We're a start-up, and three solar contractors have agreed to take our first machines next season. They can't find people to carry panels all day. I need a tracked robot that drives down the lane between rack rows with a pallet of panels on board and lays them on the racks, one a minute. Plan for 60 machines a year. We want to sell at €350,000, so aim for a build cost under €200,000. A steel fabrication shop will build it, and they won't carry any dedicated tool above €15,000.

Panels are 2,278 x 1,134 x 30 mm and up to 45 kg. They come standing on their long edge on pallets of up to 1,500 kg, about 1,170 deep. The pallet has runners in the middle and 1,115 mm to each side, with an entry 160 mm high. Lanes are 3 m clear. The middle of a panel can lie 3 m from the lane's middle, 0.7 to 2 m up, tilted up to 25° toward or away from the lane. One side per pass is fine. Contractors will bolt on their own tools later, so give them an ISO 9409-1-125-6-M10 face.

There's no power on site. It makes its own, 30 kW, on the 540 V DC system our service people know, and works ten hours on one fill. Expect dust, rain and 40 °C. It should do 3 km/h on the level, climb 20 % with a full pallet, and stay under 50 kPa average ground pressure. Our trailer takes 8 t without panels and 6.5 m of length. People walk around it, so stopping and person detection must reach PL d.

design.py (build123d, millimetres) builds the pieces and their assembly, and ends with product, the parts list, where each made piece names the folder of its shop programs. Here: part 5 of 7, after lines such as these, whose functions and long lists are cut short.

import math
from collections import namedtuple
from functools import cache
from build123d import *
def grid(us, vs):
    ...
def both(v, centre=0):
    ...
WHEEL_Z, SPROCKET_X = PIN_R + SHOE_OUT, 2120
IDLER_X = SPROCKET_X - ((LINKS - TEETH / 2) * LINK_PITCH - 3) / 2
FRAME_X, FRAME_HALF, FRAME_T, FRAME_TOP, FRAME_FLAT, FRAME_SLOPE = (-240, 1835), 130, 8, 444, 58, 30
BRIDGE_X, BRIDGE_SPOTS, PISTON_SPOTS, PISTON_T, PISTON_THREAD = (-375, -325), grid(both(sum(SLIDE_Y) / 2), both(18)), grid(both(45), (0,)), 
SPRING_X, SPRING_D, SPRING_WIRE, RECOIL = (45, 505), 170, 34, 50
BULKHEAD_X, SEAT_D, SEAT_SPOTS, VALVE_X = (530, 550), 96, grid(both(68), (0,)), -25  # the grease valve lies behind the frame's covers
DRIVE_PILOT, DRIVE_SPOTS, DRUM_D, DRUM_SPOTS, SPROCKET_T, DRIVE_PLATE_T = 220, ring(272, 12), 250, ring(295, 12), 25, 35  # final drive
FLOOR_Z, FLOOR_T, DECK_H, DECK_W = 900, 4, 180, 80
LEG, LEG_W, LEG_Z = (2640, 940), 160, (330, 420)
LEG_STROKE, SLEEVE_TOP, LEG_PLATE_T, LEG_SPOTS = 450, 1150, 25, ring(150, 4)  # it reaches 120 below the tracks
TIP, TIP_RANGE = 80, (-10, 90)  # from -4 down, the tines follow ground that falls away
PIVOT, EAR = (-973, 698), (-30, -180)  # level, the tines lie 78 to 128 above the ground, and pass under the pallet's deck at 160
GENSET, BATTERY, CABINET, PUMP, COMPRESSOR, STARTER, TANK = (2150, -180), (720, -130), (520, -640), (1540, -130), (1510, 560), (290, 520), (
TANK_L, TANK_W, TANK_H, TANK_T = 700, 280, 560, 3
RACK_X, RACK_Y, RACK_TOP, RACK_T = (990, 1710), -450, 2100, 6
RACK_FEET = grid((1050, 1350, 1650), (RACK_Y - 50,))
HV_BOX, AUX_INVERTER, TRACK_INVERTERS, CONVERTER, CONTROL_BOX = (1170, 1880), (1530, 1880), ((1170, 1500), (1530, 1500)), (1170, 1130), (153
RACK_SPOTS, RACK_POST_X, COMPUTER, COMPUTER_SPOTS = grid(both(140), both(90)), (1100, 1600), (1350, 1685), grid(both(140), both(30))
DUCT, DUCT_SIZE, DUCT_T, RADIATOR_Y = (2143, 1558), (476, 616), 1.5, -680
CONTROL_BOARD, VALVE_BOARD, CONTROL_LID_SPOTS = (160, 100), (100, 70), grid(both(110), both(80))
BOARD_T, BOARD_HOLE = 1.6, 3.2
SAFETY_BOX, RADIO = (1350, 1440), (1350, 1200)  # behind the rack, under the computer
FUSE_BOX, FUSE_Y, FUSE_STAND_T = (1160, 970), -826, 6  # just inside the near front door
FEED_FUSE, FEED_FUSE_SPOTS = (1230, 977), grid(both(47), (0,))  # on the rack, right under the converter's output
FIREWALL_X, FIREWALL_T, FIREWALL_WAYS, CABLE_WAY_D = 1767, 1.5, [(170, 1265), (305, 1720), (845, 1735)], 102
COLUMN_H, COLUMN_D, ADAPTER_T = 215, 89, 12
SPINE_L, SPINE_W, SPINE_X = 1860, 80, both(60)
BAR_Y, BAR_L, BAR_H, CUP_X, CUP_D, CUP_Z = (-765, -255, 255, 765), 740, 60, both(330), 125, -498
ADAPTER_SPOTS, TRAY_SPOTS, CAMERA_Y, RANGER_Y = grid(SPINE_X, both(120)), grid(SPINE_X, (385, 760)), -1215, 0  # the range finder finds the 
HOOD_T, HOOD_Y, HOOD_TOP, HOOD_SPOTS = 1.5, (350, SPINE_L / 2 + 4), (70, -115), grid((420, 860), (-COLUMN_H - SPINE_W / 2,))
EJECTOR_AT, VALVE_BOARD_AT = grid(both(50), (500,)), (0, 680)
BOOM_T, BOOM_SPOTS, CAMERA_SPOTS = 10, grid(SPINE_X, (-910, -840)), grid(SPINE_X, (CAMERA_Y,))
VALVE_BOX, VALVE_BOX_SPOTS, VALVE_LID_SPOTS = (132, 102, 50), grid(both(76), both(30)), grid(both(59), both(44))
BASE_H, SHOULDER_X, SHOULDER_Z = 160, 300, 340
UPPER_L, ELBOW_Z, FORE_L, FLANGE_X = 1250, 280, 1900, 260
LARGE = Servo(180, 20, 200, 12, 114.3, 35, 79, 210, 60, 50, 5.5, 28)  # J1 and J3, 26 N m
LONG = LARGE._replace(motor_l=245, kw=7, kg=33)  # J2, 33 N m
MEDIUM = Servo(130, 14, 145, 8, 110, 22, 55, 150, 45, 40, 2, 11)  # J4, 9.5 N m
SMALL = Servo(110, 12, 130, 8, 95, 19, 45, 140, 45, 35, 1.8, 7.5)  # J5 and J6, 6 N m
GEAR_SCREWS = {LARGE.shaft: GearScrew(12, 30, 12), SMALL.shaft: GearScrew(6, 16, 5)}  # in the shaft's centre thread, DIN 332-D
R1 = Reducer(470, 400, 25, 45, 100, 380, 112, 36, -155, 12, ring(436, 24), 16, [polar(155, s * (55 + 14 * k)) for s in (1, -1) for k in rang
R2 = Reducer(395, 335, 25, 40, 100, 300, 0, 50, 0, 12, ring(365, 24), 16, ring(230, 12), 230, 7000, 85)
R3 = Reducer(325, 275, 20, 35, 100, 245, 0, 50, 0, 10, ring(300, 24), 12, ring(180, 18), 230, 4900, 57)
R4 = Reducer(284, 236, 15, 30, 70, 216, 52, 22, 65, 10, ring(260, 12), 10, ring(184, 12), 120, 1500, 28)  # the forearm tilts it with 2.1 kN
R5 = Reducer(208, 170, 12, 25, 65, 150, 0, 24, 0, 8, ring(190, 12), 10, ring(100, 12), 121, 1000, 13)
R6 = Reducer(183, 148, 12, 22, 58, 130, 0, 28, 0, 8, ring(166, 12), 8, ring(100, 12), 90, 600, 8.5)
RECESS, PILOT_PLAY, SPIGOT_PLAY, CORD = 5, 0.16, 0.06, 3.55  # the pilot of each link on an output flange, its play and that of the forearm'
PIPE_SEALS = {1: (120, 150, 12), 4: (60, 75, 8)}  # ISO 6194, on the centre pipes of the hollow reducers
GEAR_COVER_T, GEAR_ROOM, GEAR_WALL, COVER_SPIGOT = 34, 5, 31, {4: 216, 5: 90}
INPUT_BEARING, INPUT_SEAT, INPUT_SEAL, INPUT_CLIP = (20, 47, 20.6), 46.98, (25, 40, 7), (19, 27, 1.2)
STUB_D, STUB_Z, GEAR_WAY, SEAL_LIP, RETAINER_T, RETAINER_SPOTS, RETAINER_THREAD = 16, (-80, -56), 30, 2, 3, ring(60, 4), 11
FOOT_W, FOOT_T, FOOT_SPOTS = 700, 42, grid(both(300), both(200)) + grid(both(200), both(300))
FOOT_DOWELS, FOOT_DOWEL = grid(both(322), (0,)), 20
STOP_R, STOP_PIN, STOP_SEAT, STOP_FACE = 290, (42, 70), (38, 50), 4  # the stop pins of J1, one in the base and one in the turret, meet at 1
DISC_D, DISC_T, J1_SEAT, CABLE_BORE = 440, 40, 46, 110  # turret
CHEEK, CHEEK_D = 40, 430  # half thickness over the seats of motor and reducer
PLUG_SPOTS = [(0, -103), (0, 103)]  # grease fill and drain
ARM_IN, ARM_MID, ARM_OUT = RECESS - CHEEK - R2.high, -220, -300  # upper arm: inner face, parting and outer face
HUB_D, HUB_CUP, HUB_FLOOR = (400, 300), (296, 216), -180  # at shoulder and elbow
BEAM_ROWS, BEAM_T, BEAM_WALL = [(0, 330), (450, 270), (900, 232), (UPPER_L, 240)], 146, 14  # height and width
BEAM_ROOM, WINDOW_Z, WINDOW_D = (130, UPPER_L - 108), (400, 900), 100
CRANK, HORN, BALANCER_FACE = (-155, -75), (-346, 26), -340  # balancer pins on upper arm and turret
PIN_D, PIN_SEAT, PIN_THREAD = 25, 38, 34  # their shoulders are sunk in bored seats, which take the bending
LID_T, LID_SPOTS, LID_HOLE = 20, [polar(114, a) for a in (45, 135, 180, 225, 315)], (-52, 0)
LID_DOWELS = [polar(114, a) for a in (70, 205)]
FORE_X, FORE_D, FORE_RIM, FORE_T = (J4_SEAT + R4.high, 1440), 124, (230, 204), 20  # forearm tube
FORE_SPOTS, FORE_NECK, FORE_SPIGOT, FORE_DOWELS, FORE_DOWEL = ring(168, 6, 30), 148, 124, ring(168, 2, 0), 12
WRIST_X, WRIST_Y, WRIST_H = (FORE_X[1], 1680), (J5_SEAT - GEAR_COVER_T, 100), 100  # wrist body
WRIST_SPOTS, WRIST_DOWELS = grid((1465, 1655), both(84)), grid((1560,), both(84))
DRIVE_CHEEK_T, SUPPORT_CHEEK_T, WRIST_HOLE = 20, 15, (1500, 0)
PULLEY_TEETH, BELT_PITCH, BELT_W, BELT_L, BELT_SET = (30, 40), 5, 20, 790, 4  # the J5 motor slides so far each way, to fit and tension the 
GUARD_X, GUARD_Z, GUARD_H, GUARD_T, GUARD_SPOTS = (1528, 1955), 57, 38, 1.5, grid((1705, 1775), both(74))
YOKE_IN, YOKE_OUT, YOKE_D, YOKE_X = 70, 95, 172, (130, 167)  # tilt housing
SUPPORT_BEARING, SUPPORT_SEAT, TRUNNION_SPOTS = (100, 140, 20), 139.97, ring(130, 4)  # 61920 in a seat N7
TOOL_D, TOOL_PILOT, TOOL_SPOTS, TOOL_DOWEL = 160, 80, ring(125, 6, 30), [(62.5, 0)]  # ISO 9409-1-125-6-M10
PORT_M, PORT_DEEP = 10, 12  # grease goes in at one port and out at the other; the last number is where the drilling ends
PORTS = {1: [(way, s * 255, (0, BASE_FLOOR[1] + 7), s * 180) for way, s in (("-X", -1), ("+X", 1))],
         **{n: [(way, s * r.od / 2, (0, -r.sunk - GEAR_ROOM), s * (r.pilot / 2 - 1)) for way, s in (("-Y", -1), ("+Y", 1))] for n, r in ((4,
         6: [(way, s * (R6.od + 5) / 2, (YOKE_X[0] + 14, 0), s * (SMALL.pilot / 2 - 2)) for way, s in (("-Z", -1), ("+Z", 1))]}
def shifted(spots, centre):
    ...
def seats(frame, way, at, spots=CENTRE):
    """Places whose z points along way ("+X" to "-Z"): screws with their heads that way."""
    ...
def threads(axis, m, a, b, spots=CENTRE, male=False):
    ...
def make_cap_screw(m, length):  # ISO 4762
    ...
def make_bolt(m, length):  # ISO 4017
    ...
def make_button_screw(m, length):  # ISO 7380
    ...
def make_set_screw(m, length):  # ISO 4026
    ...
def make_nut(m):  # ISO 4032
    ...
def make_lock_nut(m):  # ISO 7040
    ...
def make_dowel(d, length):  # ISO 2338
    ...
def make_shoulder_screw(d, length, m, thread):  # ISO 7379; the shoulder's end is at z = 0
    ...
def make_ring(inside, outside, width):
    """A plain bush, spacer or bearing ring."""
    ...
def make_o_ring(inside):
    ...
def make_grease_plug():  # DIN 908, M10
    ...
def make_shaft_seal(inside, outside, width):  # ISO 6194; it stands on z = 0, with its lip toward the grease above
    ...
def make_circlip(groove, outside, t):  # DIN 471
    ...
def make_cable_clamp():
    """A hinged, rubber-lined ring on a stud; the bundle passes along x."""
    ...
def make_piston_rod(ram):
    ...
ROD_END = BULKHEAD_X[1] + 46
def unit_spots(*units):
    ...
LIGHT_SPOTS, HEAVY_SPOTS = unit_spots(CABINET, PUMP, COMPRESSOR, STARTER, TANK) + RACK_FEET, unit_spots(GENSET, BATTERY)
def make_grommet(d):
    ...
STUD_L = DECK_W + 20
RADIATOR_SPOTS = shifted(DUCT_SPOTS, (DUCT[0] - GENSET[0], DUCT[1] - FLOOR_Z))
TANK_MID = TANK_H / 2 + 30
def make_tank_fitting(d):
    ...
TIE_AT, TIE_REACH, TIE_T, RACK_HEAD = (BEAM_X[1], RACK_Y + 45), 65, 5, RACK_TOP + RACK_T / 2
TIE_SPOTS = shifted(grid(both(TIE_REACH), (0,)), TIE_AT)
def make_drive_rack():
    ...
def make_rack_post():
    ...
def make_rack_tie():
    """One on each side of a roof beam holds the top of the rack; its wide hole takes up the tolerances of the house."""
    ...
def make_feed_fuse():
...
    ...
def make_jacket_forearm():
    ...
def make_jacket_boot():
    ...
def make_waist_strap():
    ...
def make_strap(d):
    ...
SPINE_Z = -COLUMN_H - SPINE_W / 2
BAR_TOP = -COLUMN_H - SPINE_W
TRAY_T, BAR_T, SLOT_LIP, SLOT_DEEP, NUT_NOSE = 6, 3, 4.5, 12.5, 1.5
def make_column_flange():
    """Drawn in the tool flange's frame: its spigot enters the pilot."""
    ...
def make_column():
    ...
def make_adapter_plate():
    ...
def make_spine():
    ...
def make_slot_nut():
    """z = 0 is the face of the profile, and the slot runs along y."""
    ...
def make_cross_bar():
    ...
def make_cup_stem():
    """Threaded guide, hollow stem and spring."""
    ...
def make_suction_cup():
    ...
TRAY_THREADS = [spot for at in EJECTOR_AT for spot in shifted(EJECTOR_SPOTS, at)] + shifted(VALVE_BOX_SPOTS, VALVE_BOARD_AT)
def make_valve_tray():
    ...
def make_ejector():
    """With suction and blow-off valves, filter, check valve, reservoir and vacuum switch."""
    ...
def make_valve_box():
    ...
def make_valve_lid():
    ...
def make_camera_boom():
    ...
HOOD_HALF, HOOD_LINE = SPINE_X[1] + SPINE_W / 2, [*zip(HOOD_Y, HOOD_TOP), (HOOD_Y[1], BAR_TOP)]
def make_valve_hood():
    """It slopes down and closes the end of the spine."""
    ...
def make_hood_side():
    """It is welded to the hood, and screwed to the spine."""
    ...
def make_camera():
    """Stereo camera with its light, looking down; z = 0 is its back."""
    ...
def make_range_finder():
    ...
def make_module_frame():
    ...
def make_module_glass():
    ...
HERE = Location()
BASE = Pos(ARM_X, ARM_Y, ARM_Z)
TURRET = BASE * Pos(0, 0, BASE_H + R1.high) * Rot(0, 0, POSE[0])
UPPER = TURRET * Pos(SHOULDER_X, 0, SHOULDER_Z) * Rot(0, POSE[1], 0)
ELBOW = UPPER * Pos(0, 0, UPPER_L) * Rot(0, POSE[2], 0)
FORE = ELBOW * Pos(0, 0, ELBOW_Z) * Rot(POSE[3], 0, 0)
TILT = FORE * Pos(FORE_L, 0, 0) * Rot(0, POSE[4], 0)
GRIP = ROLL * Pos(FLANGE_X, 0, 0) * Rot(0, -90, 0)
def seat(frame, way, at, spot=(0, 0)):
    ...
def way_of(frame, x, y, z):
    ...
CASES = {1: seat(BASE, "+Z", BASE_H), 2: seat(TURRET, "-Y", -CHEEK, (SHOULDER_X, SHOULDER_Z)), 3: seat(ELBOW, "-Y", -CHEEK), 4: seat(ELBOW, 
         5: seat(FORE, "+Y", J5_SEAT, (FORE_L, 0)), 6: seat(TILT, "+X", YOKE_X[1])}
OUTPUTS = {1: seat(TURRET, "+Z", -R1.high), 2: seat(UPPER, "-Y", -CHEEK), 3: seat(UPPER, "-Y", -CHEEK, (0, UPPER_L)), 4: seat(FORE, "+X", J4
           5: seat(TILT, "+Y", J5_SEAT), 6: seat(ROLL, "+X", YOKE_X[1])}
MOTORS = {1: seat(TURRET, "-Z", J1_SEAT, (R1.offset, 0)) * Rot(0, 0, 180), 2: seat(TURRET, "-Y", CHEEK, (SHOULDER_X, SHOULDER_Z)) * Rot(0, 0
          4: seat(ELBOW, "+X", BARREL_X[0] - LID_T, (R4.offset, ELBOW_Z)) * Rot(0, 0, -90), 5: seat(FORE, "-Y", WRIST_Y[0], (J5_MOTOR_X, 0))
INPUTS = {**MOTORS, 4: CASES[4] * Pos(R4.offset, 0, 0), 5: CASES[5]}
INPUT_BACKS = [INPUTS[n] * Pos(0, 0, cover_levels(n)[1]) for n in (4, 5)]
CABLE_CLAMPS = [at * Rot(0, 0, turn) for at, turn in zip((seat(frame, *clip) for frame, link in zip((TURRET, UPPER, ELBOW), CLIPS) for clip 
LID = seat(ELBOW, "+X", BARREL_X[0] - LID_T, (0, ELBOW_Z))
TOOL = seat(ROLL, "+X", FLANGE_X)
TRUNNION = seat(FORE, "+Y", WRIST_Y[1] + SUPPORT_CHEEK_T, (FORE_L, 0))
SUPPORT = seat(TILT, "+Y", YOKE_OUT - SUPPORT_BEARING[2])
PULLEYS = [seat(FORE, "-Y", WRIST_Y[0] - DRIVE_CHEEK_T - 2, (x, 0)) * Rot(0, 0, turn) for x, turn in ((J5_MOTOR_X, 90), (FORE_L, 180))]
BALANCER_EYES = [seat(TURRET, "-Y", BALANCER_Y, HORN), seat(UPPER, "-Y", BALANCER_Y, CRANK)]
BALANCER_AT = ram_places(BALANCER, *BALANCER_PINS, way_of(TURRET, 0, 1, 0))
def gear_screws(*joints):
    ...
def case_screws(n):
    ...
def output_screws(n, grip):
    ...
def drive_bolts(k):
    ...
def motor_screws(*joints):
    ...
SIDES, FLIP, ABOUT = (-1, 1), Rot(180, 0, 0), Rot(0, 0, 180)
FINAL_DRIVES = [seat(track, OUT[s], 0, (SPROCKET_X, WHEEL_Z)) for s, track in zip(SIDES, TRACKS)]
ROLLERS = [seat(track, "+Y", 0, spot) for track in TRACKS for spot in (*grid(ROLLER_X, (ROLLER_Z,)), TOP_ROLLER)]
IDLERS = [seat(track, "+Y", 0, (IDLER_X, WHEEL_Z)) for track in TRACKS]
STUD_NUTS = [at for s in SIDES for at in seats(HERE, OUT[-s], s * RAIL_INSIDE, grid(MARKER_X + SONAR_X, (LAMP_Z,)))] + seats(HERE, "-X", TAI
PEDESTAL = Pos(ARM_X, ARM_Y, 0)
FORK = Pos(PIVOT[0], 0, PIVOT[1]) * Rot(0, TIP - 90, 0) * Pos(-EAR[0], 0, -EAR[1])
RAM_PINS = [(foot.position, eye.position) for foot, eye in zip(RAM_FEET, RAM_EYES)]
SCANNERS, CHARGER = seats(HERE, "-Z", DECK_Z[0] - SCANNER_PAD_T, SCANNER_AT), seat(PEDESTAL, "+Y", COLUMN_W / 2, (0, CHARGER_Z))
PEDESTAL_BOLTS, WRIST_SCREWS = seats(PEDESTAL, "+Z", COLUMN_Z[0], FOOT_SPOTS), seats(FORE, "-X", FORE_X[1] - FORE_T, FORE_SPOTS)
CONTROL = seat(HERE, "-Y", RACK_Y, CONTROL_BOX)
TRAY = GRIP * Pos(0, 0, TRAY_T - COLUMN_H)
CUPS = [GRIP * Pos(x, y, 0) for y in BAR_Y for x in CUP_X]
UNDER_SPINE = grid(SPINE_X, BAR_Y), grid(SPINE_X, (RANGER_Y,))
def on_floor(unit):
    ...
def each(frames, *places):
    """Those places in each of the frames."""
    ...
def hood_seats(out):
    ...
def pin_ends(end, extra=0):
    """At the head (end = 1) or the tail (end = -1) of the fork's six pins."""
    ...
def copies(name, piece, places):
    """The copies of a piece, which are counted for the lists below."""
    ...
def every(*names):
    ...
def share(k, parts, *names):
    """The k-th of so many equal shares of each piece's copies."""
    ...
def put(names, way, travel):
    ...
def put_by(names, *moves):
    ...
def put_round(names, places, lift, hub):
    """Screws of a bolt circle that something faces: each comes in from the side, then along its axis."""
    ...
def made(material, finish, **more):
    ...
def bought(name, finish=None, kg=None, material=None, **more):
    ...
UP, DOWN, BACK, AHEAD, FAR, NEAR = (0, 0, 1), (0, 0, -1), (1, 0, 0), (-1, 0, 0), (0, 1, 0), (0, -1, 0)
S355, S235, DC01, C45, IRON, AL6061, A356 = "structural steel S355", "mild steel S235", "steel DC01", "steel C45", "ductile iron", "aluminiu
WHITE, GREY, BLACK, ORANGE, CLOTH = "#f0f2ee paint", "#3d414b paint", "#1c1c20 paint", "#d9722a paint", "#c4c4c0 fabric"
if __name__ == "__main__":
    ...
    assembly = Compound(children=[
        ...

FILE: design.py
        on_floor(TANK) * Pos(200, 0, TANK_MID + TANK_H / 2) * make_tank_fitting(60),  # Filler neck-1
        on_floor(TANK) * Pos(-200, 0, TANK_MID + TANK_H / 2) * make_tank_fitting(40),  # Fuel pickup-1
        HERE * make_drive_rack(),  # Drive rack-1
        *copies("Rack post", make_rack_post(), [Pos(x, 0, 0) for x in RACK_POST_X]),  # Rack post
        *copies("Rack tie", make_rack_tie(), each([Pos(*TIE_AT, 0)], ABOUT, HERE)),  # Rack tie
        *copies("Tie washer", make_ring(10.5, 30, 2.5), seats(HERE, "+Z", RACK_HEAD + TIE_T, TIE_SPOTS)),  # Tie washer
        *copies("Tie bolt", make_bolt(10, 30), seats(HERE, "+Z", RACK_HEAD + TIE_T + 2.5, TIE_SPOTS)),  # Tie bolt
        *copies("Tie nut", make_lock_nut(10), seats(HERE, "-Z", RACK_HEAD - RACK_T, TIE_SPOTS)),  # Tie nut
        seat(HERE, "+Y", RACK_Y + RACK_T, COMPUTER) * make_computer(),  # Computer-1
        seat(HERE, "+Y", RACK_Y + RACK_T, SAFETY_BOX) * make_flat_unit(140),  # Safety controller-1
        seat(HERE, "+Y", RACK_Y + RACK_T, RADIO) * make_flat_unit(120),  # Radio receiver-1
        seat(HERE, "-Y", FUSE_Y, FUSE_BOX) * make_flat_unit(120),  # Fuse box-1
        *copies("Fuse box screw", make_cap_screw(6, 12), seats(HERE, "-Y", FUSE_Y - 6, shifted(COMPUTER_SPOTS, FUSE_BOX))),  # Fuse box screw
        seat(HERE, "-Y", RACK_Y, FEED_FUSE) * make_feed_fuse(),  # Feed fuse-1
        CHARGER * make_rack_unit(460, 110, 11),  # Charger-1
        *copies("Charger screw", make_cap_screw(6, 12), seats(CHARGER, "+Z", 6, RACK_SPOTS)),  # Charger screw
        *copies("Floor screw", make_bolt(8, 20), [at for t, spots in ((6, unit_spots(CABINET, PUMP, COMPRESSOR, STARTER)), (TANK_T, unit_spots(TANK)), (RACK_T, RACK_FEET)) for at in seats(HERE, "+Z", FLOOR_Z + t, spots)]),  # Floor screw
        seat(HERE, "-Y", RACK_Y, HV_BOX) * make_rack_unit(260, 180, 0),  # High-voltage box-1
        seat(HERE, "-Y", RACK_Y, AUX_INVERTER) * make_rack_unit(300, 200, 9),  # Mains inverter-1
        *copies("Track inverter", make_rack_unit(280, 130, 11), seats(HERE, "-Y", RACK_Y, TRACK_INVERTERS)),  # Track inverter
        seat(HERE, "-Y", RACK_Y, CONVERTER) * make_rack_unit(220, 90, 13),  # DC converter-1
        CONTROL * make_control_box(),  # Control box-1
        CONTROL * make_control_lid(),  # Control lid-1
        CONTROL * Pos(0, 0, 16) * make_control_board(),  # Control board-1
        *copies("Control lid screw", make_cap_screw(4, 16), seats(CONTROL, "+Z", 74, CONTROL_LID_SPOTS)),  # Control lid screw
        *copies("Rack screw", make_cap_screw(6, 12), seats(HERE, "-Y", RACK_Y - 6, rack_spots()) + seats(HERE, "+Y", RACK_Y + RACK_T + 6, BEHIND_SPOTS)),  # Rack screw
        BASE * make_arm_base(),  # Arm base-1
        *copies("Foot dowel", make_dowel(FOOT_DOWEL, 50), seats(BASE, "+Z", -20, FOOT_DOWELS)),  # Foot dowel
        *copies("Foot bolt", make_cap_screw(20, 65), seats(BASE, "+Z", FOOT_T, FOOT_SPOTS)),  # Foot bolt
        TURRET * make_turret(),  # Turret-1
        UPPER * make_upper_arm(),  # Upper arm-1
        ELBOW * make_elbow_housing(),  # Elbow housing-1
        FORE * make_forearm_tube(),  # Forearm tube-1
        FORE * make_wrist_body(),  # Wrist body-1
        FORE * make_drive_cheek(),  # Drive cheek-1
        FORE * make_support_cheek(),  # Support cheek-1
        TILT * make_tilt_housing(),  # Tilt housing-1
        TOOL * make_tool_flange(),  # Tool flange-1
        *copies("Large servo stator", make_servo_stator(LARGE), [MOTORS[n] for n in (1, 3)]),  # Large servo stator
        *copies("Large servo rotor", make_servo_rotor(LARGE), [MOTORS[n] for n in (1, 3)]),  # Large servo rotor
        *copies("Large servo brake", make_servo_brake(LARGE), [MOTORS[n] for n in (1, 3)]),  # Large servo brake
        *copies("Large servo encoder", make_servo_encoder(LARGE), [MOTORS[n] for n in (1, 3)]),  # Large servo encoder
        *copies("Large servo screw", make_cap_screw(12, 40), motor_screws(1, 2, 3)),  # Large servo screw
        MOTORS[2] * make_servo_stator(LONG),  # Long servo stator-1
        MOTORS[2] * make_servo_rotor(LONG),  # Long servo rotor-1
        MOTORS[2] * make_servo_brake(LONG),  # Long servo brake-1
        MOTORS[2] * make_servo_encoder(LONG),  # Long servo encoder-1
        MOTORS[4] * make_servo_stator(MEDIUM),  # Medium servo stator-1
        MOTORS[4] * make_servo_rotor(MEDIUM),  # Medium servo rotor-1
        MOTORS[4] * make_servo_brake(MEDIUM),  # Medium servo brake-1
        MOTORS[4] * make_servo_encoder(MEDIUM),  # Medium servo encoder-1
        *copies("Medium servo screw", make_cap_screw(8, 30), motor_screws(4)),  # Medium servo screw
        *copies("Small servo stator", make_servo_stator(SMALL), [MOTORS[n] for n in (5, 6)]),  # Small servo stator
        *copies("Small servo rotor", make_servo_rotor(SMALL), [MOTORS[n] for n in (5, 6)]),  # Small servo rotor
        *copies("Small servo brake", make_servo_brake(SMALL), [MOTORS[n] for n in (5, 6)]),  # Small servo brake
        *copies("Small servo encoder", make_servo_encoder(SMALL), [MOTORS[n] for n in (5, 6)]),  # Small servo encoder
        *copies("Small servo screw", make_cap_screw(8, 30), motor_screws(6)),  # Small servo screw
        *copies("Slot washer", make_ring(8.4, 16, 1.6), seats(FORE, "-Y", WRIST_Y[0] - DRIVE_CHEEK_T, J5_MOTOR_SPOTS)),  # Slot washer
        *copies("Slot screw", make_cap_screw(8, 45), seats(FORE, "-Y", WRIST_Y[0] - DRIVE_CHEEK_T - 1.6, J5_MOTOR_SPOTS)),  # Slot screw
        *copies("Motor nut", make_nut(8), motor_screws(5)),  # Motor nut
        CASES[1] * make_reducer_case(1),  # J1 reducer case-1
        CASES[1] * make_reducer_seal(1),  # J1 lip seal-1
        CASES[1] * Pos(0, 0, -R1.sunk / 2) * make_o_ring(R1.pilot - 5.6),  # J1 O-ring-1
        OUTPUTS[1] * make_reducer_output(1),  # J1 reducer output-1
        INPUTS[1] * make_input_gear(1),  # J1 input gear-1
        *copies("J1 case screw", make_cap_screw(12, 65), case_screws(1)),  # J1 case screw
        *copies("J1 output screw", make_cap_screw(16, 65), output_screws(1, DISC_T)),  # J1 output screw
        CASES[2] * make_reducer_case(2),  # J2 reducer case-1
        CASES[2] * make_reducer_seal(2),  # J2 lip seal-1
        CASES[2] * Pos(0, 0, -R2.sunk / 2) * make_o_ring(R2.pilot - 5.6),  # J2 O-ring-1
        OUTPUTS[2] * make_reducer_output(2),  # J2 reducer output-1
        INPUTS[2] * make_input_gear(2),  # J2 input gear-1
        *copies("J2 case screw", make_cap_screw(12, 60), case_screws(2)),  # J2 case screw
        *copies("J2 output screw", make_cap_screw(16, 65), output_screws(2, ARM_IN - RECESS - HUB_FLOOR)),  # J2 output screw
        CASES[3] * make_reducer_case(3),  # J3 reducer case-1
        CASES[3] * make_reducer_seal(3),  # J3 lip seal-1
        CASES[3] * Pos(0, 0, -R3.sunk / 2) * make_o_ring(R3.pilot - 5.6),  # J3 O-ring-1
        OUTPUTS[3] * make_reducer_output(3),  # J3 reducer output-1
        INPUTS[3] * make_input_gear(3),  # J3 input gear-1
        *copies("J3 case screw", make_cap_screw(10, 50), case_screws(3)),  # J3 case screw
        *copies("J3 output screw", make_cap_screw(12, 60), output_screws(3, ARM_IN - RECESS - HUB_FLOOR)),  # J3 output screw
        CASES[4] * make_reducer_case(4),  # J4 reducer case-1
        CASES[4] * make_reducer_seal(4),  # J4 lip seal-1
        CASES[4] * Pos(0, 0, -R4.sunk / 2) * make_o_ring(R4.pilot - 5.6),  # J4 O-ring-1
        OUTPUTS[4] * make_reducer_output(4),  # J4 reducer output-1
        INPUTS[4] * make_input_gear(4),  # J4 input gear-1
        *copies("J4 case screw", make_cap_screw(10, 80), case_screws(4)),  # J4 case screw
        *copies("J4 output screw", make_cap_screw(10, 35), output_screws(4, FORE_T)),  # J4 output screw
        CASES[5] * make_reducer_case(5),  # J5 reducer case-1
        CASES[5] * make_reducer_seal(5),  # J5 lip seal-1
        CASES[5] * Pos(0, 0, -R5.sunk / 2) * make_o_ring(R5.pilot - 5.6),  # J5 O-ring-1
        OUTPUTS[5] * make_reducer_output(5),  # J5 reducer output-1
        INPUTS[5] * make_input_gear(5),  # J5 input gear-1
        *copies("J5 case screw", make_cap_screw(8, 75), case_screws(5)),  # J5 case screw
        *copies("J5 output screw", make_cap_screw(10, 40), output_screws(5, YOKE_OUT - YOKE_IN)),  # J5 output screw
        CASES[6] * make_reducer_case(6),  # J6 reducer case-1
        CASES[6] * make_reducer_seal(6),  # J6 lip seal-1
        CASES[6] * Pos(0, 0, -R6.sunk / 2) * make_o_ring(R6.pilot - 5.6),  # J6 O-ring-1
        OUTPUTS[6] * make_reducer_output(6),  # J6 reducer output-1
        INPUTS[6] * make_input_gear(6),  # J6 input gear-1
        *copies("J6 case screw", make_cap_screw(8, 35), case_screws(6)),  # J6 case screw
        *copies("J6 output screw", make_cap_screw(8, 35), output_screws(6, TOOL_T - 15)),  # J6 output screw
        *copies("Large gear screw", make_cap_screw(*GEAR_SCREWS[LARGE.shaft][:2]), gear_screws(1, 2, 3)),  # Large gear screw
        *copies("Small gear screw", make_cap_screw(*GEAR_SCREWS[SMALL.shaft][:2]), gear_screws(6)),  # Small gear screw
        *copies("Grease plug", make_grease_plug(), [*seats(TURRET * Pos(SHOULDER_X, 0, SHOULDER_Z), "+Y", CHEEK, PLUG_SPOTS), *seats(ELBOW, "+Y", CHEEK, PLUG_SPOTS)]),  # Grease plug
        *copies("Port plug", make_set_screw(PORT_M, 8), [seat(frame, *port[:3]) * Pos(0, 0, -1) for n, frame in ((1, BASE), (4, CASES[4]), (5, CASES[5]), (6, TILT)) for port in PORTS[n]]),  # Port plug
        CASES[1] * Pos(0, 0, pipe_seal_level(1)) * make_shaft_seal(*PIPE_SEALS[1]),  # J1 pipe seal-1
        CASES[4] * Pos(0, 0, pipe_seal_level(4)) * make_shaft_seal(*PIPE_SEALS[4]),  # J4 pipe seal-1
        CASES[4] * make_j4_gear_cover(),  # J4 gear cover-1
        CASES[5] * make_j5_gear_cover(),  # J5 gear cover-1
        *copies("Input seal", make_shaft_seal(*INPUT_SEAL), each(INPUT_BACKS, Pos(0, 0, GEAR_WALL - 2 - INPUT_SEAL[2]))),  # Input seal
        *copies("Input bearing inner ring", make_ring(INPUT_BEARING[0], 30, INPUT_BEARING[2]), INPUT_BACKS),  # Input bearing inner ring
        *copies("Input bearing outer ring", make_ring(30.1, *INPUT_BEARING[1:]), INPUT_BACKS),  # Input bearing outer ring
        *copies("Input circlip", make_circlip(*INPUT_CLIP), each(INPUT_BACKS, FLIP)),  # Input circlip
        *copies("Bearing retainer", make_bearing_retainer(), each(INPUT_BACKS, FLIP)),  # Bearing retainer
        *copies("Retainer screw", make_button_screw(5, 12), each(INPUT_BACKS, *seats(FLIP, "+Z", RETAINER_T, RETAINER_SPOTS))),  # Retainer screw
        *copies("Stop pin", make_stop_pin(), [seat(BASE, "+Z", BASE_H, (0, STOP_R)), seat(TURRET, "-Z", STOP_FACE, (-STOP_R, 0))]),  # Stop pin
        *copies("Cable clamp", make_cable_clamp(), CABLE_CLAMPS),  # Cable clamp
        *copies("Window grommet", make_grommet(CABLE_WAY_D), seats(UPPER, "+Y", ARM_MID + BEAM_T / 2, grid((0,), WINDOW_Z))),  # Window grommet
        BALANCER_AT[0] * make_balancer_barrel(),  # Balancer barrel-1
        *copies("Eye bearing inner ring", make_eye_ball(), BALANCER_EYES),  # Eye bearing inner ring
        *copies("Eye bearing outer ring", make_eye_race(), BALANCER_EYES),  # Eye bearing outer ring
        *copies("Eye washer", make_ring(PIN_D + 0.1, 35, 2), each(BALANCER_EYES, Pos(0, 0, EYE_BEARING[3] / 2))),  # Eye washer
        BALANCER_AT[1] * make_piston_rod(BALANCER),  # Balancer rod-1
        *copies("Balancer pin", make_shoulder_screw(PIN_D - 0.04, 60, 20, 27), [seat(link, "-Y", BALANCER_FACE + PIN_SEAT, spot) for link, spot in ((TURRET, HORN), (UPPER, CRANK))]),  # Balancer pin
        LID * make_motor_lid(),  # Motor lid-1
        *copies("Lid screw", make_cap_screw(10, 35), seats(LID, "-Z", 0, LID_SPOTS)),  # Lid screw
        *copies("Lid dowel", make_dowel(10, 28), seats(LID, "-Z", LID_T + 15, LID_DOWELS)),  # Lid dowel
        seat(ELBOW, "+X", SHAFT_X[0], (R4.offset, ELBOW_Z)) * make_drive_shaft(),  # Drive shaft-1
        MOTORS[4] * Pos(0, 0, MEDIUM.shaft_l) * make_coupling(MEDIUM.shaft, 30),  # Coupling-1
        INPUTS[4] * Pos(0, 0, STUB_Z[0]) * Rot(0, 180, 0) * make_coupling(STUB_D, 22),  # Pinion coupling-1
        *copies("Wrist dowel", make_dowel(FORE_DOWEL, 30), seats(FORE, "-X", FORE_X[1] + 14, FORE_DOWELS)),  # Wrist dowel
        *copies("Wrist screw", make_cap_screw(10, 35), WRIST_SCREWS),  # Wrist screw
        *copies("Drive cheek screw", make_cap_screw(12, 45), seats(FORE, "-Y", WRIST_Y[0] - DRIVE_CHEEK_T, WRIST_SPOTS)),  # Drive cheek screw
        *copies("Support cheek screw", make_cap_screw(12, 40), seats(FORE, "+Y", WRIST_Y[1] + SUPPORT_CHEEK_T, WRIST_SPOTS)),  # Support cheek screw
        *copies("Cheek dowel", make_dowel(10, 28), [*seats(FORE, "-Y", WRIST_Y[0] + 15, WRIST_DOWELS), *seats(FORE, "+Y", WRIST_Y[1] - 15, WRIST_DOWELS)]),  # Cheek dowel
        PULLEYS[0] * make_pulley(PULLEY_TEETH[0], PULLEY_BORES[0]),  # Motor pulley-1
        PULLEYS[1] * make_pulley(PULLEY_TEETH[1], PULLEY_BORES[1]),  # Reducer pulley-1
        *copies("Pulley screw", make_set_screw(5, 8), [seat(pulley, "+Y", KEY_TOP * d + 8, SET_SCREW) for pulley, d in zip(PULLEYS, PULLEY_BORES)]),  # Pulley screw
        FORE * make_wrist_belt(),  # Wrist belt-1
        FORE * make_belt_guard(),  # Belt guard-1
        *copies("Guard screw", make_button_screw(6, 12), seats(FORE, "-Y", WRIST_Y[0] - DRIVE_CHEEK_T - GUARD_T, GUARD_SPOTS)),  # Guard screw
        SUPPORT * make_ring(SUPPORT_BEARING[0], 112, SUPPORT_BEARING[2]),  # Wrist bearing inner ring-1
        SUPPORT * make_ring(112.1, *SUPPORT_BEARING[1:]),  # Wrist bearing outer ring-1
        TRUNNION * make_trunnion(),  # Trunnion-1
        *copies("Trunnion screw", make_cap_screw(8, 22), seats(TRUNNION, "+Z", 10, TRUNNION_SPOTS)),  # Trunnion screw
        TURRET * make_jacket_skirt(),  # Jacket skirt-1
        ELBOW * make_jacket_hood(),  # Jacket hood-1
        FORE * make_jacket_forearm(),  # Jacket forearm-1
        FORE * make_jacket_boot(),  # Jacket boot-1
        seat(TURRET, "+Z", SKIRT_Z) * make_strap(DISC_D),  # Skirt strap-1
        UPPER * make_waist_strap(),  # Waist strap-1
        seat(ELBOW, "+X", HOOD_X, (0, ELBOW_Z)) * make_strap(R4.od),  # Hood strap-1
        seat(FORE, "+X", CUFF_X) * make_strap(FORE_RIM[0]),  # Cuff strap-1
        seat(TILT, "+X", BOOT_X) * make_strap(R6.od),  # Boot strap-1
        TOOL * make_column_flange(),  # Column flange-1
        GRIP * make_column(),  # Column-1
        GRIP * make_adapter_plate(),  # Adapter plate-1
        seat(TOOL, "+Z", -10, TOOL_DOWEL[0]) * make_dowel(10, 20),  # Tool dowel-1
        *copies("Tool screw", make_cap_screw(10, 30), seats(TOOL, "+Z", ADAPTER_T, TOOL_SPOTS)),  # Tool screw
        *copies("Spine", make_spine(), [GRIP * Pos(x, 0, SPINE_Z) for x in SPINE_X]),  # Spine
        *copies("Slot nut", make_slot_nut(), seats(GRIP, "+Z", -COLUMN_H, ADAPTER_SPOTS + TRAY_SPOTS + BOOM_SPOTS) + seats(GRIP, "-Z", BAR_TOP, UNDER_SPINE[0] + UNDER_SPINE[1]) + hood_seats(0)),  # Slot nut
        *copies("Adapter screw", make_cap_screw(8, 22), seats(GRIP, "+Z", ADAPTER_T - COLUMN_H, ADAPTER_SPOTS)),  # Adapter screw
        *copies("Cross bar", make_cross_bar(), [GRIP * Pos(0, y, 0) for y in BAR_Y]),  # Cross bar
        *copies("Bar screw", make_cap_screw(8, 14), seats(GRIP, "-Z", BAR_TOP - BAR_T, UNDER_SPINE[0])),  # Bar screw
        *copies("Cup stem", make_cup_stem(), CUPS),  # Cup stem
        *copies("Suction cup", make_suction_cup(), CUPS),  # Suction cup
        *copies("Stem sleeve", make_ring(17, 24, BAR_H - 2 * BAR_T), each(CUPS, Pos(0, 0, BAR_TOP - BAR_H + BAR_T))),  # Stem sleeve
        *copies("Stem nut", make_nut(16), each(CUPS, Pos(0, 0, BAR_TOP))),  # Stem nut
        GRIP * make_valve_tray(),  # Valve tray-1
        *copies("Tray screw", make_cap_screw(8, 16), seats(TRAY, "+Z", 0, TRAY_SPOTS)),  # Tray screw
        *copies("Ejector", make_ejector(), seats(TRAY, "+Z", 0, EJECTOR_AT)),  # Ejector
        *copies("Ejector screw", make_cap_screw(4, 10), seats(TRAY, "+Z", 5, TRAY_THREADS)),  # Ejector screw
        seat(TRAY, "+Z", 0, VALVE_BOARD_AT) * make_valve_box(),  # Valve box-1
        seat(TRAY, "+Z", 0, VALVE_BOARD_AT) * make_valve_lid(),  # Valve lid-1
        *copies("Valve lid screw", make_cap_screw(4, 16), seats(TRAY, "+Z", VALVE_BOX[2] + 4, shifted(VALVE_LID_SPOTS, VALVE_BOARD_AT))),  # Valve lid screw
        seat(TRAY, "+Z", 10, VALVE_BOARD_AT) * make_valve_board(),  # Valve board-1
        *copies("Board screw", make_cap_screw(3, 8), seats(CONTROL, "+Z", 16 + BOARD_T, board_spots(CONTROL_BOARD)) + seats(TRAY, "+Z", 10 + BOARD_T, shifted(board_spots(VALVE_BOARD), VALVE_BOARD_AT))),  # Board screw
        GRIP * make_valve_hood(),  # Valve hood-1
        *copies("Hood side", make_hood_side(), [GRIP * Pos(x, 0, 0) for x in both(HOOD_HALF + HOOD_T / 2)]),  # Hood side
        *copies("Hood screw", make_button_screw(8, 12), hood_seats(HOOD_T)),  # Hood screw
        GRIP * make_camera_boom(),  # Camera boom-1
        *copies("Boom screw", make_cap_screw(8, 20), seats(GRIP, "+Z", BOOM_T - COLUMN_H, BOOM_SPOTS)),  # Boom screw
        seat(GRIP, "-Z", -COLUMN_H, (0, CAMERA_Y)) * make_camera(),  # Camera-1
        seat(GRIP, "-Z", BAR_TOP, (0, RANGER_Y)) * make_range_finder(),  # Range finder-1
        *copies("Sensor screw", make_cap_screw(8, 16), seats(GRIP, "-Z", BAR_TOP - 6, UNDER_SPINE[1]) + seats(GRIP, "-Z", -COLUMN_H - 6, CAMERA_SPOTS)),  # Sensor screw
        GRIP * Pos(0, 0, CUP_Z) * make_module_frame(),  # Module frame-1
        GRIP * Pos(0, 0, CUP_Z) * make_module_glass(),  # Module glass-1
    ])

    pieces, bodies, joins, joints, stops, couples, drives, loops, springs, order = {}, {"chassis": []}, [], [], [], [], [], [], [], []

    def hinge(name, on, moves, at, axis, **more):
        return {"name": name, "type": "hinge", "on": on, "moves": moves, "at": list(at), "axis": list(axis), **more}

    def slide(name, on, moves, at, axis, **more):
        return {**hinge(name, on, moves, at, axis, **more), "type": "slide"}

    def strut(name, on, pushes, pins, axis):
        """A cylinder between two pins: its barrel swings, its rod slides, and the rod's eye closes the loop."""
        joints.extend([hinge(name, on, name, pins[0], axis), slide(name + " rod", name, name + " rod", pins[1], (pins[1] - pins[0]).normalized())])
        loops.append({"between": [name + " rod", pushes], "at": list(pins[1]), "axis": list(axis)})

    def join(kind, these, those):
        """Shares out the longer list of copies along the shorter."""
        these, those = (every(side) if isinstance(side, str) else side for side in (these, those))
        count = max(len(these), len(those))
        joins.extend([these[k * len(these) // count], those[k * len(those) // count], kind] for k in range(count))

    def weld(these, *others):
        for those in others:
            join("weld", these, those)

    def group(name, first, steps, way, travel):
        """Built aside, and then put in as one."""
        return [{"group": name, "steps": [{"put": first}, *steps]}, put(["@" + name], way, travel)]

    def standard(norm, sizes):
        return {name: bought(f"{norm} {size}") for name, size in sizes.items()}

    def all_made(material, finish, *names):
        return {name: made(material, finish) for name in names}

    axis_of = lambda frame, sign=1: way_of(frame, 0, 0, sign)
    some = lambda name, *numbers: [f"{name}-{n}" for n in numbers]

    # ---- Undercarriage
    final_drive = "final drive: traction motor 11 kW 540 V with resolver and spring brake, three-stage planetary gearbox 80:1, 9 kN m, face seals"
    roller_unit, idler_unit = (f"{kind} for chain of 135 pitch, hardened, oil-filled, with bronze bushes and floating face seals" for kind in ("double-flange track roller 130", "front idler 436 in its slide brackets"))
    recoil_unit = "track tensioner, sold compressed: grease cylinder, rod, seat, nut M48 and recoil spring 34 x 170, 8.5 active coils, ground ends, free length 526, 42 to 74 kN"

    pieces |= {
        **all_made(S355, GREY, "Track frame", "Bulkhead", "Frame collar", "End plate", "Ledge", "Idler guard", "Guard rib", "Idler guide", "Roller post", "Drive plate", "Lashing eye", "Yoke bridge", "Cross member", "Deck post", "Post cap"),
        "Frame cover": made(S235, GREY), "Sprocket": made("wear steel 450 HB", BLACK), "Roller": bought(roller_unit, BLACK, 12, "steel"), "Roller axle": bought(roller_unit, BLACK, 3.5, "steel"),
        "Idler": bought(idler_unit, BLACK, 52, "steel"),
        "Idler axle": bought(idler_unit, BLACK, 11, "steel", threads=threads("X", 12, BRIDGE_X[0] - IDLER_X, BRIDGE_X[0] - IDLER_X - 28, [spot[::-1] for spot in BRIDGE_SPOTS])),
        "Track": bought("steel track group: sealed chain of 52 links at 135 pitch, triple-grouser shoes 400 wide", "#4a4038 paint", 340, "steel"),
        "Track adjuster": bought(recoil_unit, BLACK, 28, "steel", threads=threads("X", 48, ROD_END, BULKHEAD_X[0], male=True)), "Recoil spring": bought(recoil_unit, BLACK, 32, "spring steel"),
        "Spring seat": bought(recoil_unit, BLACK, material="steel", threads=threads("X", 12, BULKHEAD_X[0], BULKHEAD_X[0] - 20, SEAT_SPOTS)),
        "Recoil nut": bought(recoil_unit, "zinc steel", material="steel", threads=threads("Z", 48, 0, 38)), **standard("ISO4762", {"Bridge screw": "M12x70", "Piston screw": "M12x30", "Seat screw": "M12x35"}),
        "Drive spindle": bought(final_drive, BLACK, 58, "steel", threads=threads("Z", 16, -FRAME_HALF, -106, DRIVE_SPOTS)), "Drive rotor": bought(final_drive, "steel", 17, "steel"),
        "Drive drum": bought(final_drive, BLACK, 55, "steel", threads=threads("Z", 16, -SPROCKET_T / 2, -SPROCKET_T / 2 - 25, DRUM_SPOTS)),
        **standard("ISO4017", {"Cover screw": "M8x12", "Axle bolt": "M16x40", "Top axle bolt": "M16x45", "Drive bolt": "M16x55", "Sprocket bolt": "M16x45", "Deck bolt": "M20x40", "Pedestal bolt": "M20x45", "Pin bolt": "M12x25"}),
    }
    for name in ("Bulkhead", "Ledge", "Frame collar", "End plate", "Roller post", "Drive plate", "Lashing eye"):
        weld(name, "Track frame")
    for frame in every("Track frame"):
        weld("Cross member", [frame])
    weld("Idler guard", "Idler guide", some("Guard rib", 1, 2, 5, 6), some("Guard rib", 3, 4, 7, 8))
    weld("Frame collar", "Ledge", "Idler guard", "Guard rib", "Idler guide")
    weld("Deck post", "Cross member", "Post cap")
    order += [{"put": ["Cross member-1"]}, put(["Track frame-1"], NEAR, 50), put(["Track frame-2"], FAR, 50), put(["Cross member-2"], UP, 300), put("Deck post", UP, 50), put("Post cap", UP, 50),
              put("Bulkhead", DOWN, 300), put("Ledge", DOWN, 50), put("End plate", BACK, 30), *(put(name, AHEAD, 450) for name in ("Frame collar", "Idler guard", "Idler guide", "Guard rib")), put("Roller post", UP, 50)]
    for k, (side, out, into) in enumerate((("near", NEAR, FAR), ("far", FAR, NEAR))):
        mine = lambda *names: share(k, 2, *names)
        (idler, sprocket, track), centre = mine("Idler", "Sprocket", "Track"), IDLERS[k].position
        bodies |= {f"{side} sprocket": mine("Sprocket", "Sprocket bolt", "Drive drum"), f"{side} drive rotor": mine("Drive rotor"), f"{side} idler": [idler],
                   f"{side} yoke": mine("Yoke bridge", "Bridge screw", "Piston screw", "Idler axle", "Track adjuster", "Recoil nut")}
        joints += [hinge(f"{side} track", "chassis", f"{side} sprocket", FINAL_DRIVES[k].position, NEAR), hinge(f"{side} drive rotor", "chassis", f"{side} drive rotor", FINAL_DRIVES[k].position, NEAR),
                   slide(f"{side} recoil", "chassis", f"{side} yoke", centre, BACK, range=[0, RECOIL]), hinge(f"{side} idler", f"{side} yoke", f"{side} idler", centre, NEAR)]
        stops += [{"joint": f"{side} recoil", "at": at, "between": mine(name, "Spring seat")} for at, name in ((0, "Recoil nut"), (RECOIL, "Track adjuster"))]
        springs.append({"copy": mine("Recoil spring")[0], "from": [f"{side} yoke", [SPRING_X[0], centre.Y, WHEEL_Z]], "to": ["chassis", [SPRING_X[1], centre.Y, WHEEL_Z]]})
        couples += [{"follows": f"{side} drive rotor", "drive": f"{side} track", "ratio": -80, "between": mine("Drive rotor", "Drive drum"), "unit": True},
                    {"follows": f"{side} idler", "drive": f"{side} track", "between": [idler, sprocket], "belt": track}]
        drives.append({"joint": f"{side} track", "by": mine("Drive spindle", "Drive rotor"), "rated": 4500, "peak": 9000, "speed": 230, "brake": True})
        covers, screws = mine("Frame cover"), mine("Cover screw")
        order += [put(mine("Lashing eye"), out, 30), put(mine("Drive plate"), into, 30),
                  *group(f"{side} idler", mine("Idler", "Idler axle"), [put(mine("Yoke bridge"), BACK, 30), put(mine("Bridge screw"), BACK, 80), put(mine("Track adjuster", "Recoil spring", "Spring seat", "Recoil nut"), BACK, 40),
                                                                       put(mine("Piston screw"), BACK, 40)], AHEAD, 1350),
                  put_by(mine("Seat screw"), (200, 0, 0), (0, 0, -250)),
                  put(covers[:1], NEAR, 30), put(screws[:4], NEAR, 20), put(covers[1:], FAR, 30), put(screws[4:], FAR, 20),
                  put(mine("Drive spindle", "Drive rotor", "Drive drum"), out, 400), *put_round(mine("Drive bolt"), drive_bolts(k), 60, FINAL_DRIVES[k].position), put([sprocket], out, 200), put(mine("Sprocket bolt"), out, 60)]
    for k, at in enumerate(ROLLERS):
        name, roller = f"roller {k + 1}", f"Roller-{k + 1}"
        bodies[name] = [roller]
        joints.append(hinge(name, "chassis", name, at.position, NEAR))
        order.append(put([roller, f"Roller axle-{k + 1}"], UP if at.position.Z > WHEEL_Z else DOWN, 160))
    order += [put("Axle bolt", DOWN, 50), put("Top axle bolt", UP, 60), *({"put": [track], "in_place": "wound"} for track in every("Track"))]

    # ---- Deck, pedestal and leg
    leg_ram, deck_beams = "hydraulic cylinder 63/35 x 450, 160 bar, cap-end flange, cross-drilled rod, with load-holding valve", ("Front deck beam", "Middle deck beam", "Rear deck beam")
    pieces |= {
        **all_made(S355, GREY, "Deck rail", "Joist", "Nose beam", *deck_beams, "Tail rail", "Deck foot", "Pedestal bed", "Pivot lug", "Ram bracket"), **all_made(S235, GREY, "Rail cap", "Deck corner", "Floor", "Nose plate"),
        **all_made(S355, WHITE, "Pedestal foot", "Pedestal wall", "Pedestal rib", "Pedestal top"), **all_made(S355, GREY, "Leg sleeve", "Leg cap"), **all_made(S355, BLACK, "Leg", "Leg foot"),
        "Leg barrel": bought(leg_ram, BLACK, 12, "steel"), "Leg rod": bought(leg_ram, "chrome", 7, "steel"), "Leg pin": bought("spring pin ISO 8752 12 x 150", "blackened steel", material="spring steel"), "Leg screw": bought("ISO4762 M12x40"),
        **all_made(S235, GREY, "Nut plate", "Cross kerb", "Side kerb", "Fuse stand", "Conduit", "Scanner pad"), "Stud nut": bought("ISO4032 M12"), "Scanner screw": bought("ISO4762 M6x14"),
        "Safety scanner": bought("outdoor safety laser scanner 24 V 7 W, 275 degrees, switched protective fields to 4 m, two safe outputs, PL d, IP67", BLACK, 1.2, "aluminium"),
        "Floor grommet": bought("cable grommet for a hole of 130", "black rubber", material="rubber EPDM"), "Earth bar": bought("weld-on earth bar with five studs M8", "zinc steel", material="steel"),
        "Marker lamp": bought("LED side marker lamp 24 V 1 W, barrel M12", "#e0622c plastic", 0.12, "PC", threads=threads("Z", 12, 10 - DECK_W, -STUD_L, male=True)),
        "Sonar": bought("ultrasonic obstacle sensor 24 V, CAN, barrel M12", "black plastic", 0.09, "PBT-GF30", threads=threads("Z", 12, 10 - DECK_W, -STUD_L, male=True)),
    }
    for rail in every("Deck rail"):
        weld("Joist", [rail])
    weld("Deck rail", "Rail cap", "Deck corner", "Floor", "Nose plate")
    weld("Nose beam", ["Joist-1"], ["Joist-2"], "Nose plate", "Floor")
    for k, name in enumerate(deck_beams):
        weld(name, some("Joist", k + 2), some("Joist", k + 3), "Floor")
    weld("Tail rail", "Deck corner", "Floor", "Leg sleeve")
    weld("Floor", every("Joist")[1:], "Pedestal bed", "Earth bar", "Cross kerb", "Side kerb", "Fuse stand")
    weld("Cross kerb", "Side kerb")
    weld("Conduit", every("Nose plate", "Floor", "Floor"))
    weld("Scanner pad", ["Joist-1", "Tail rail-1"])
    weld("Nut plate", "Floor")
    join("press", "Floor grommet", "Floor")
    weld("Leg sleeve", ["Deck rail-2"], "Leg cap")
    weld("Deck foot", some("Joist", 2, 5))
    weld(some("Deck foot", 1, 2), "Nose beam", "Front deck beam")
    weld("Pivot lug", ["Joist-1"])
    weld("Ram bracket", ["Cross member-1"])
    weld("Pedestal wall", "Pedestal foot", "Pedestal top", some("Pedestal wall", 2, 3, 4, 1), share(0, 2, "Pedestal rib"), share(1, 2, "Pedestal rib"))
    weld("Pedestal foot", share(0, 2, "Pedestal rib"))
    weld("Pedestal top", share(1, 2, "Pedestal rib"))
    weld("Leg", "Leg foot")
    join("press", "Leg pin", every("Leg", "Leg rod"))
    bodies["leg"] = every("Leg", "Leg foot", "Leg rod", "Leg pin")
    joints.append(slide("leg", "chassis", "leg", (*LEG, LEG_Z[1]), DOWN, range=[0, LEG_STROKE]))
    drives.append({"joint": "leg", "by": ["Leg barrel-1", "Leg rod-1"], "rated": 31000, "peak": 50000, "speed": 40, "brake": True})
    order += [
        put("Ram bracket", UP, 30),
        *group("deck", ["Deck rail-1"], [put("Joist", FAR, 30), put(["Deck rail-2"], FAR, 30), put("Rail cap", AHEAD, 20), put(every("Nose beam", *deck_beams), UP, 200), put("Deck corner", BACK, 30), put("Tail rail", UP, 200),
                                        put("Floor", UP, 30), put("Nut plate", DOWN, 250), put("Deck foot", DOWN, 30), put("Leg sleeve", DOWN, 450), put(every("Nose plate", "Pedestal bed", "Earth bar", "Leg cap"), UP, 30), put("Pivot lug", AHEAD, 30),
                                        put("Cross kerb", UP, 50), put(every("Side kerb", "Fuse stand"), UP, 50), put(every("Conduit", "Scanner pad"), DOWN, 250)], UP, 500),
        put("Safety scanner", DOWN, 50), put("Scanner screw", DOWN, 30),
        put("Deck bolt", DOWN, 50), put(share(0, 2, "Marker lamp") + some("Sonar", 1, 2), NEAR, 110), put(share(1, 2, "Marker lamp") + some("Sonar", 3, 4), FAR, 110), put(some("Sonar", 5, 6), BACK, 110),
        *(put_by([nut], axis_of(at) * 25, (0, 0, -120), (0, 400 * axis_of(at).Y, -10), (0, 0, -300)) for nut, at in zip(every("Stud nut"), STUD_NUTS)), put("Floor grommet", UP, 20),
        put(["Leg barrel-1", "Leg rod-1"], UP, 900), put("Leg screw", UP, 40), *group("leg", ["Leg-1"], [put("Leg foot", DOWN, 20)], DOWN, 750), put("Leg pin", BACK, 170),
        *group("pedestal", ["Pedestal foot-1"], [*(put([wall], UP, 30) for wall in every("Pedestal wall")), put(share(0, 2, "Pedestal rib"), UP, 1300), put(share(1, 2, "Pedestal rib"), UP, 320), put("Pedestal top", UP, 30)], UP, 30),
        *put_round(every("Pedestal bolt"), PEDESTAL_BOLTS, 50, PEDESTAL.position),
    ]

    # ---- Fork
    tip_ram, pack = "hydraulic cylinder 80/45 x 650, 160 bar, with a load-holding valve on each port and stroke sensor", "returnable pallet of 20 solar modules, with what is left of its carton"
    pieces |= {
        **all_made(S355, BLACK, "Heel beam", "Back rail", "Outer rail", "Ram beam", "Back tie", "Pivot ear", "Ram lug", "Tine", "Heel wing", "Heel plate", "Ear saddle"),
        **all_made(C45, "zinc steel", "Pivot pin", "Ram pin"), "Pin washer": made(S235, "zinc steel"), "Back pad": made("rubber EPDM", "black rubber"),
        "Pivot bush": bought("flanged bush ISO 4379 50 x 60 x 24, bronze with graphite plugs", "bronze", material="phosphor bronze"),
        "Ram barrel": bought(tip_ram, BLACK, 18, "steel"), "Ram rod": bought(tip_ram, "chrome", 12, "steel"),
        "Pallet": bought(pack, "#e9e4da paint", 28, "pine", prop=True), "Pallet runner": bought(pack, "#6d717a paint", 7.5, "steel", prop=True), "Module pack": bought(pack, "#a9a596 paint", 640, "glass", prop=True),
        **{name: bought(pack, "#c99a68 paint", material="card", prop=True) for name in ("Carton floor", "Pack corner", "Pack strip")},
    }
    weld("Heel beam", some("Heel plate", 2, 3))
    weld("Heel wing", some("Heel plate", 1, 4), "Outer rail")
    for beam in every("Ram beam"):
        weld("Back rail", [beam])
    weld("Back tie", "Back rail", "Outer rail")
    weld("Ear saddle", "Back rail", "Pivot ear")
    weld("Tine", "Back rail")
    weld("Heel plate", "Tine", "Back rail")
    weld("Ram lug", ["Ram beam-1"])
    join("glue", "Back pad", every("Back rail", "Outer rail"))
    join("press", "Pivot bush", "Pivot ear")
    join("rests", "Pallet", every("Tine", "Back pad"))
    load = every("Pallet", "Pallet runner", "Carton floor", "Module pack", "Pack corner", "Pack strip")
    bodies["fork"] = [*every("Heel beam", "Back rail", "Outer rail", "Ram beam", "Back tie", "Back pad", "Pivot ear", "Pivot bush", "Ram lug", "Tine", "Heel wing", "Heel plate", "Ear saddle"),
                      *share(1, 2, "Ram pin"), *share(2, 3, "Pin washer", "Pin bolt"), *load]
    joints.append(hinge("tip", "chassis", "fork", (PIVOT[0], 0, PIVOT[1]), FAR, range=[end - TIP for end in TIP_RANGE]))
    drives.append({"joint": "tip", "by": ["Ram barrel-1", "Ram rod-1"], "rated": 18000, "peak": 21000, "speed": 3, "brake": True})
    for k, side in enumerate(("near", "far")):
        bodies |= {f"{side} ram": share(k, 2, "Ram barrel"), f"{side} ram rod": share(k, 2, "Ram rod")}
        strut(f"{side} ram", "chassis", "fork", RAM_PINS[k], FAR)
    along, up = way_of(FORK, 1, 0, 0), axis_of(FORK)
    fork_arm = lambda k, side: group(f"fork arm {k}", [f"Back rail-{k}"], [put([f"Tine-{k}"], -along, 30), put([f"Heel plate-{2 * k - 1}"], NEAR, 20), put([f"Heel plate-{2 * k}"], FAR, 20),
                                                                          put([f"Ear saddle-{k}"], -up, 30), put([f"Pivot ear-{k}"], -up, 30), put([f"Heel wing-{k}"], side, 30)], side, 30)
    order += [
        *(put(share(k, 2, "Ram barrel", "Ram rod"), (RAM_PINS[k][1] - RAM_PINS[k][0]).normalized(), 1100) for k in range(2)),
        *group("fork", ["Heel beam-1"], [*fork_arm(1, NEAR), *fork_arm(2, FAR), put("Outer rail", along, 30), put(every("Ram beam", "Back tie"), up, 100), put("Ram lug", -up, 30),
                                         put(some("Pivot bush", 1, 3), NEAR, 40), put(some("Pivot bush", 2, 4), FAR, 40), put("Back pad", up, 20)], UP, 250),
        *(step for k, head in enumerate(pin_ends(1)) for step in (put([every("Pivot pin", "Ram pin")[k]], axis_of(head), 120), put([f"Pin washer-{k + 1}"], axis_of(head, -1), 20), put([f"Pin bolt-{k + 1}"], axis_of(head, -1), 35))),
    ]

    # ---- What the house holds
    genset = "diesel generator set 33 kW 400 V on a skid, with breaker, radiator and silencer"
    pieces |= {
        **{name: bought(genset, finish, kg, "steel") for name, finish, kg in (("Generator skid", BLACK, 60), ("Engine", "#35506e paint", 230), ("Alternator", "#35506e paint", 130), ("Silencer", "steel", 12))},
        "Radiator": bought(genset, BLACK, 30, "steel", threads=threads("Y", 6, RADIATOR_Y, RADIATOR_Y + 14, RADIATOR_SPOTS)), "Duct half": made(DC01, BLACK), "Duct screw": bought("ISO7380 M6x12"),
        "Computer": bought("rugged vehicle computer 24 V 40 W, with Ethernet switch, three CAN ports, RTK and inertial unit", BLACK, 4, "aluminium"),
        "Safety controller": bought("safety controller 24 V 5 W, category 4, PL e, IP67: eight pulsed two-channel inputs, monitored reset and feedback, five two-channel outputs", "#d8c21c paint", 1.2, "aluminium"),
        "Fuse box": bought("fuse box 24 V 60 A, eight ways with return bar, IP67", "black plastic", 0.7, "PA6"),
        "Feed fuse": bought("bolt-down fuse 40 A 58 V in a covered holder", "black plastic", 0.1, "PA6"),
        "Radio receiver": bought("safety radio control 24 V 5 W, PL d: receiver with two-channel stop and mode outputs, reset output and CAN, sold with the operator's transmitter", "black plastic", 1, "PA6"),
        "Charger": bought("on-board charger 3 x 400 V to 450-613 V, 56 A, 30 kW, 95 % efficient, constant current, power and voltage, isolated, CAN, with fan", "aluminium", 16, "aluminium"),
        "Traction battery": bought("lithium iron phosphate battery 538 V 65 kWh, with management, contactors, fuse and thermistors", "#8b9096 paint", 430, "aluminium"),
        "Arm cabinet": bought("robot controller 400 V 15 kVA: motion computer with Ethernet, six servo stages, safety board with two-channel stop and axis limits, braking resistor and pendant", "#d5d6d0 paint", 150, "steel"),
        "Power pack": bought("hydraulic power pack 4 kW 400 V, 160 bar, 12 l/min, 25 l, with relief valve and two proportional valves", "#2f5d9b paint", 62, "steel"),
        "Compressor": bought("oil-free compressor 1.5 kW 400 V, 8 bar, 24 l receiver, pressure switch, safety valve and filter regulator", "#2f5d9b paint", 36, "steel"),
        "Starter battery": bought("battery set 24 V 120 Ah in its tray, with fuse", "black plastic", 62, "PP"),
        "High-voltage box": bought("high-voltage distribution box 750 V 200 A, with mirror-contact contactors, fuses and insulation monitor", "#d9722a paint", 11, "aluminium"),
        "Mains inverter": bought("inverter 540 V to 3 x 400 V, 25 kVA, 98 % efficient, finned heat sink with fan 24 V 30 W", "aluminium", 18, "aluminium"), "Track inverter": bought("traction inverter 540 V 60 A, CAN, safe torque off, brake output, with fan", "aluminium", 7, "aluminium"),
        "DC converter": bought("DC-DC converter 540 V to 27 V, 3 kW, with fan", "aluminium", 5, "aluminium"),
        "Control box": bought("die-cast enclosure 240 x 180 x 74 with flange and brush cable entries", "#9a9ea3 paint", 1.4, "aluminium", threads=threads("Z", 3, 16, 6, board_spots(CONTROL_BOARD)) + threads("Z", 4, 70, 56, CONTROL_LID_SPOTS)),
        "Control lid": bought("lid of die-cast enclosure 240 x 180", "#9a9ea3 paint", 0.45, "aluminium"), "Control board": made("FR4", "green plastic"),
        **all_made(S235, BLACK, "Tank top", "Tank bottom", "Tank end"), **all_made(S235, "#9a9ea3 paint", "Drive rack", "Rack post"),
        "Filler neck": bought("weld-in filler neck 60 with vented cap", "zinc steel", 0.6, "steel"), "Fuel pickup": bought("weld-in fuel pickup 40 with return and level sender", "zinc steel", 0.4, "steel"),
        **standard("ISO4017", {"Skid bolt": "M12x35", "Floor screw": "M8x20", "Sill screw": "M8x20"}), "Skid nut": bought("ISO7040 M12"), "Roof nut": bought("ISO4032 M20"),
        "Roof washer": bought("large washer ISO 7093 20, 21 x 60 x 4", "zinc steel", material="steel"),
        **standard("ISO4762", {"Rack screw": "M6x12", "Fuse box screw": "M6x12", "Charger screw": "M6x12", "Control lid screw": "M4x16", "Board screw": "M3x8"}),
    }
    weld("Tank top", "Tank bottom", "Tank end", "Filler neck", "Fuel pickup")
    weld("Tank bottom", "Tank end")
    weld("Rack post", "Drive rack")
    weld(["Duct half-1"], ["Duct half-2"])
    order += [
        put(every("Generator skid", "Engine", "Alternator", "Radiator", "Silencer"), UP, 1400), put(every("Traction battery", "Arm cabinet", "Power pack", "Compressor", "Starter battery"), UP, 1400), put("Skid bolt", UP, 50),
        *(put_by([nut], (0, 0, -200), (0, -y, 0), (0, 0, -200)) for nut, (_, y) in zip(every("Skid nut"), HEAVY_SPOTS)),
        *group("tank", ["Tank bottom-1"], [put("Tank top", UP, 600), put(["Tank end-1"], AHEAD, 20), put(["Tank end-2"], BACK, 20), put(["Filler neck-1", "Fuel pickup-1"], UP, 20)], UP, 1400),
        *group("rack", ["Drive rack-1"], [put("Rack post", FAR, 60), put(every("Computer", "Safety controller", "Radio receiver"), FAR, 60), put(every("Rack screw")[-len(BEHIND_SPOTS):], FAR, 20)], UP, 1400), put("Floor screw", UP, 25),
        put(every("High-voltage box", "Mains inverter", "Track inverter", "DC converter", "Control box"), NEAR, 700),
        *(put_by(names, (0, -230, 0), (0, 0, 100), (0, -600, 0)) for names in (every("Feed fuse"), every("Rack screw")[:-len(BEHIND_SPOTS)])),
        put("Control board", NEAR, 80), put(every("Board screw")[:-4], NEAR, 80), put("Control lid", NEAR, 20), put("Control lid screw", NEAR, 25),
        put("Fuse box", NEAR, 300), put("Fuse box screw", NEAR, 20), put("Charger", FAR, 300), put("Charger screw", FAR, 20),
    ]

    # ---- House
    door_hinge, hatch_hinge, latch, lock = "weld-on butt hinge 100 x 64", "weld-on butt hinge 45 x 44", "recessed folding T-handle compression latch 180 x 120", "snap-in quarter-turn lock 22, cam 48"
    gas_springs = {kind: f"gas spring 14/28 x 500, {force} N, damped extension, with eyes and locking tube" for kind, force in (("Strong", 1250), ("Light", 850))}  # open, on a lever of 232, against 280 and 185 N m
    leaves = every("Hatch door", "Grille door", "Intake door", "Plain door", "Tail door")
    door_rails = ["Front door rail-1", *every("Grille door rail"), "Front door rail-2", "Tail door rail-1"]
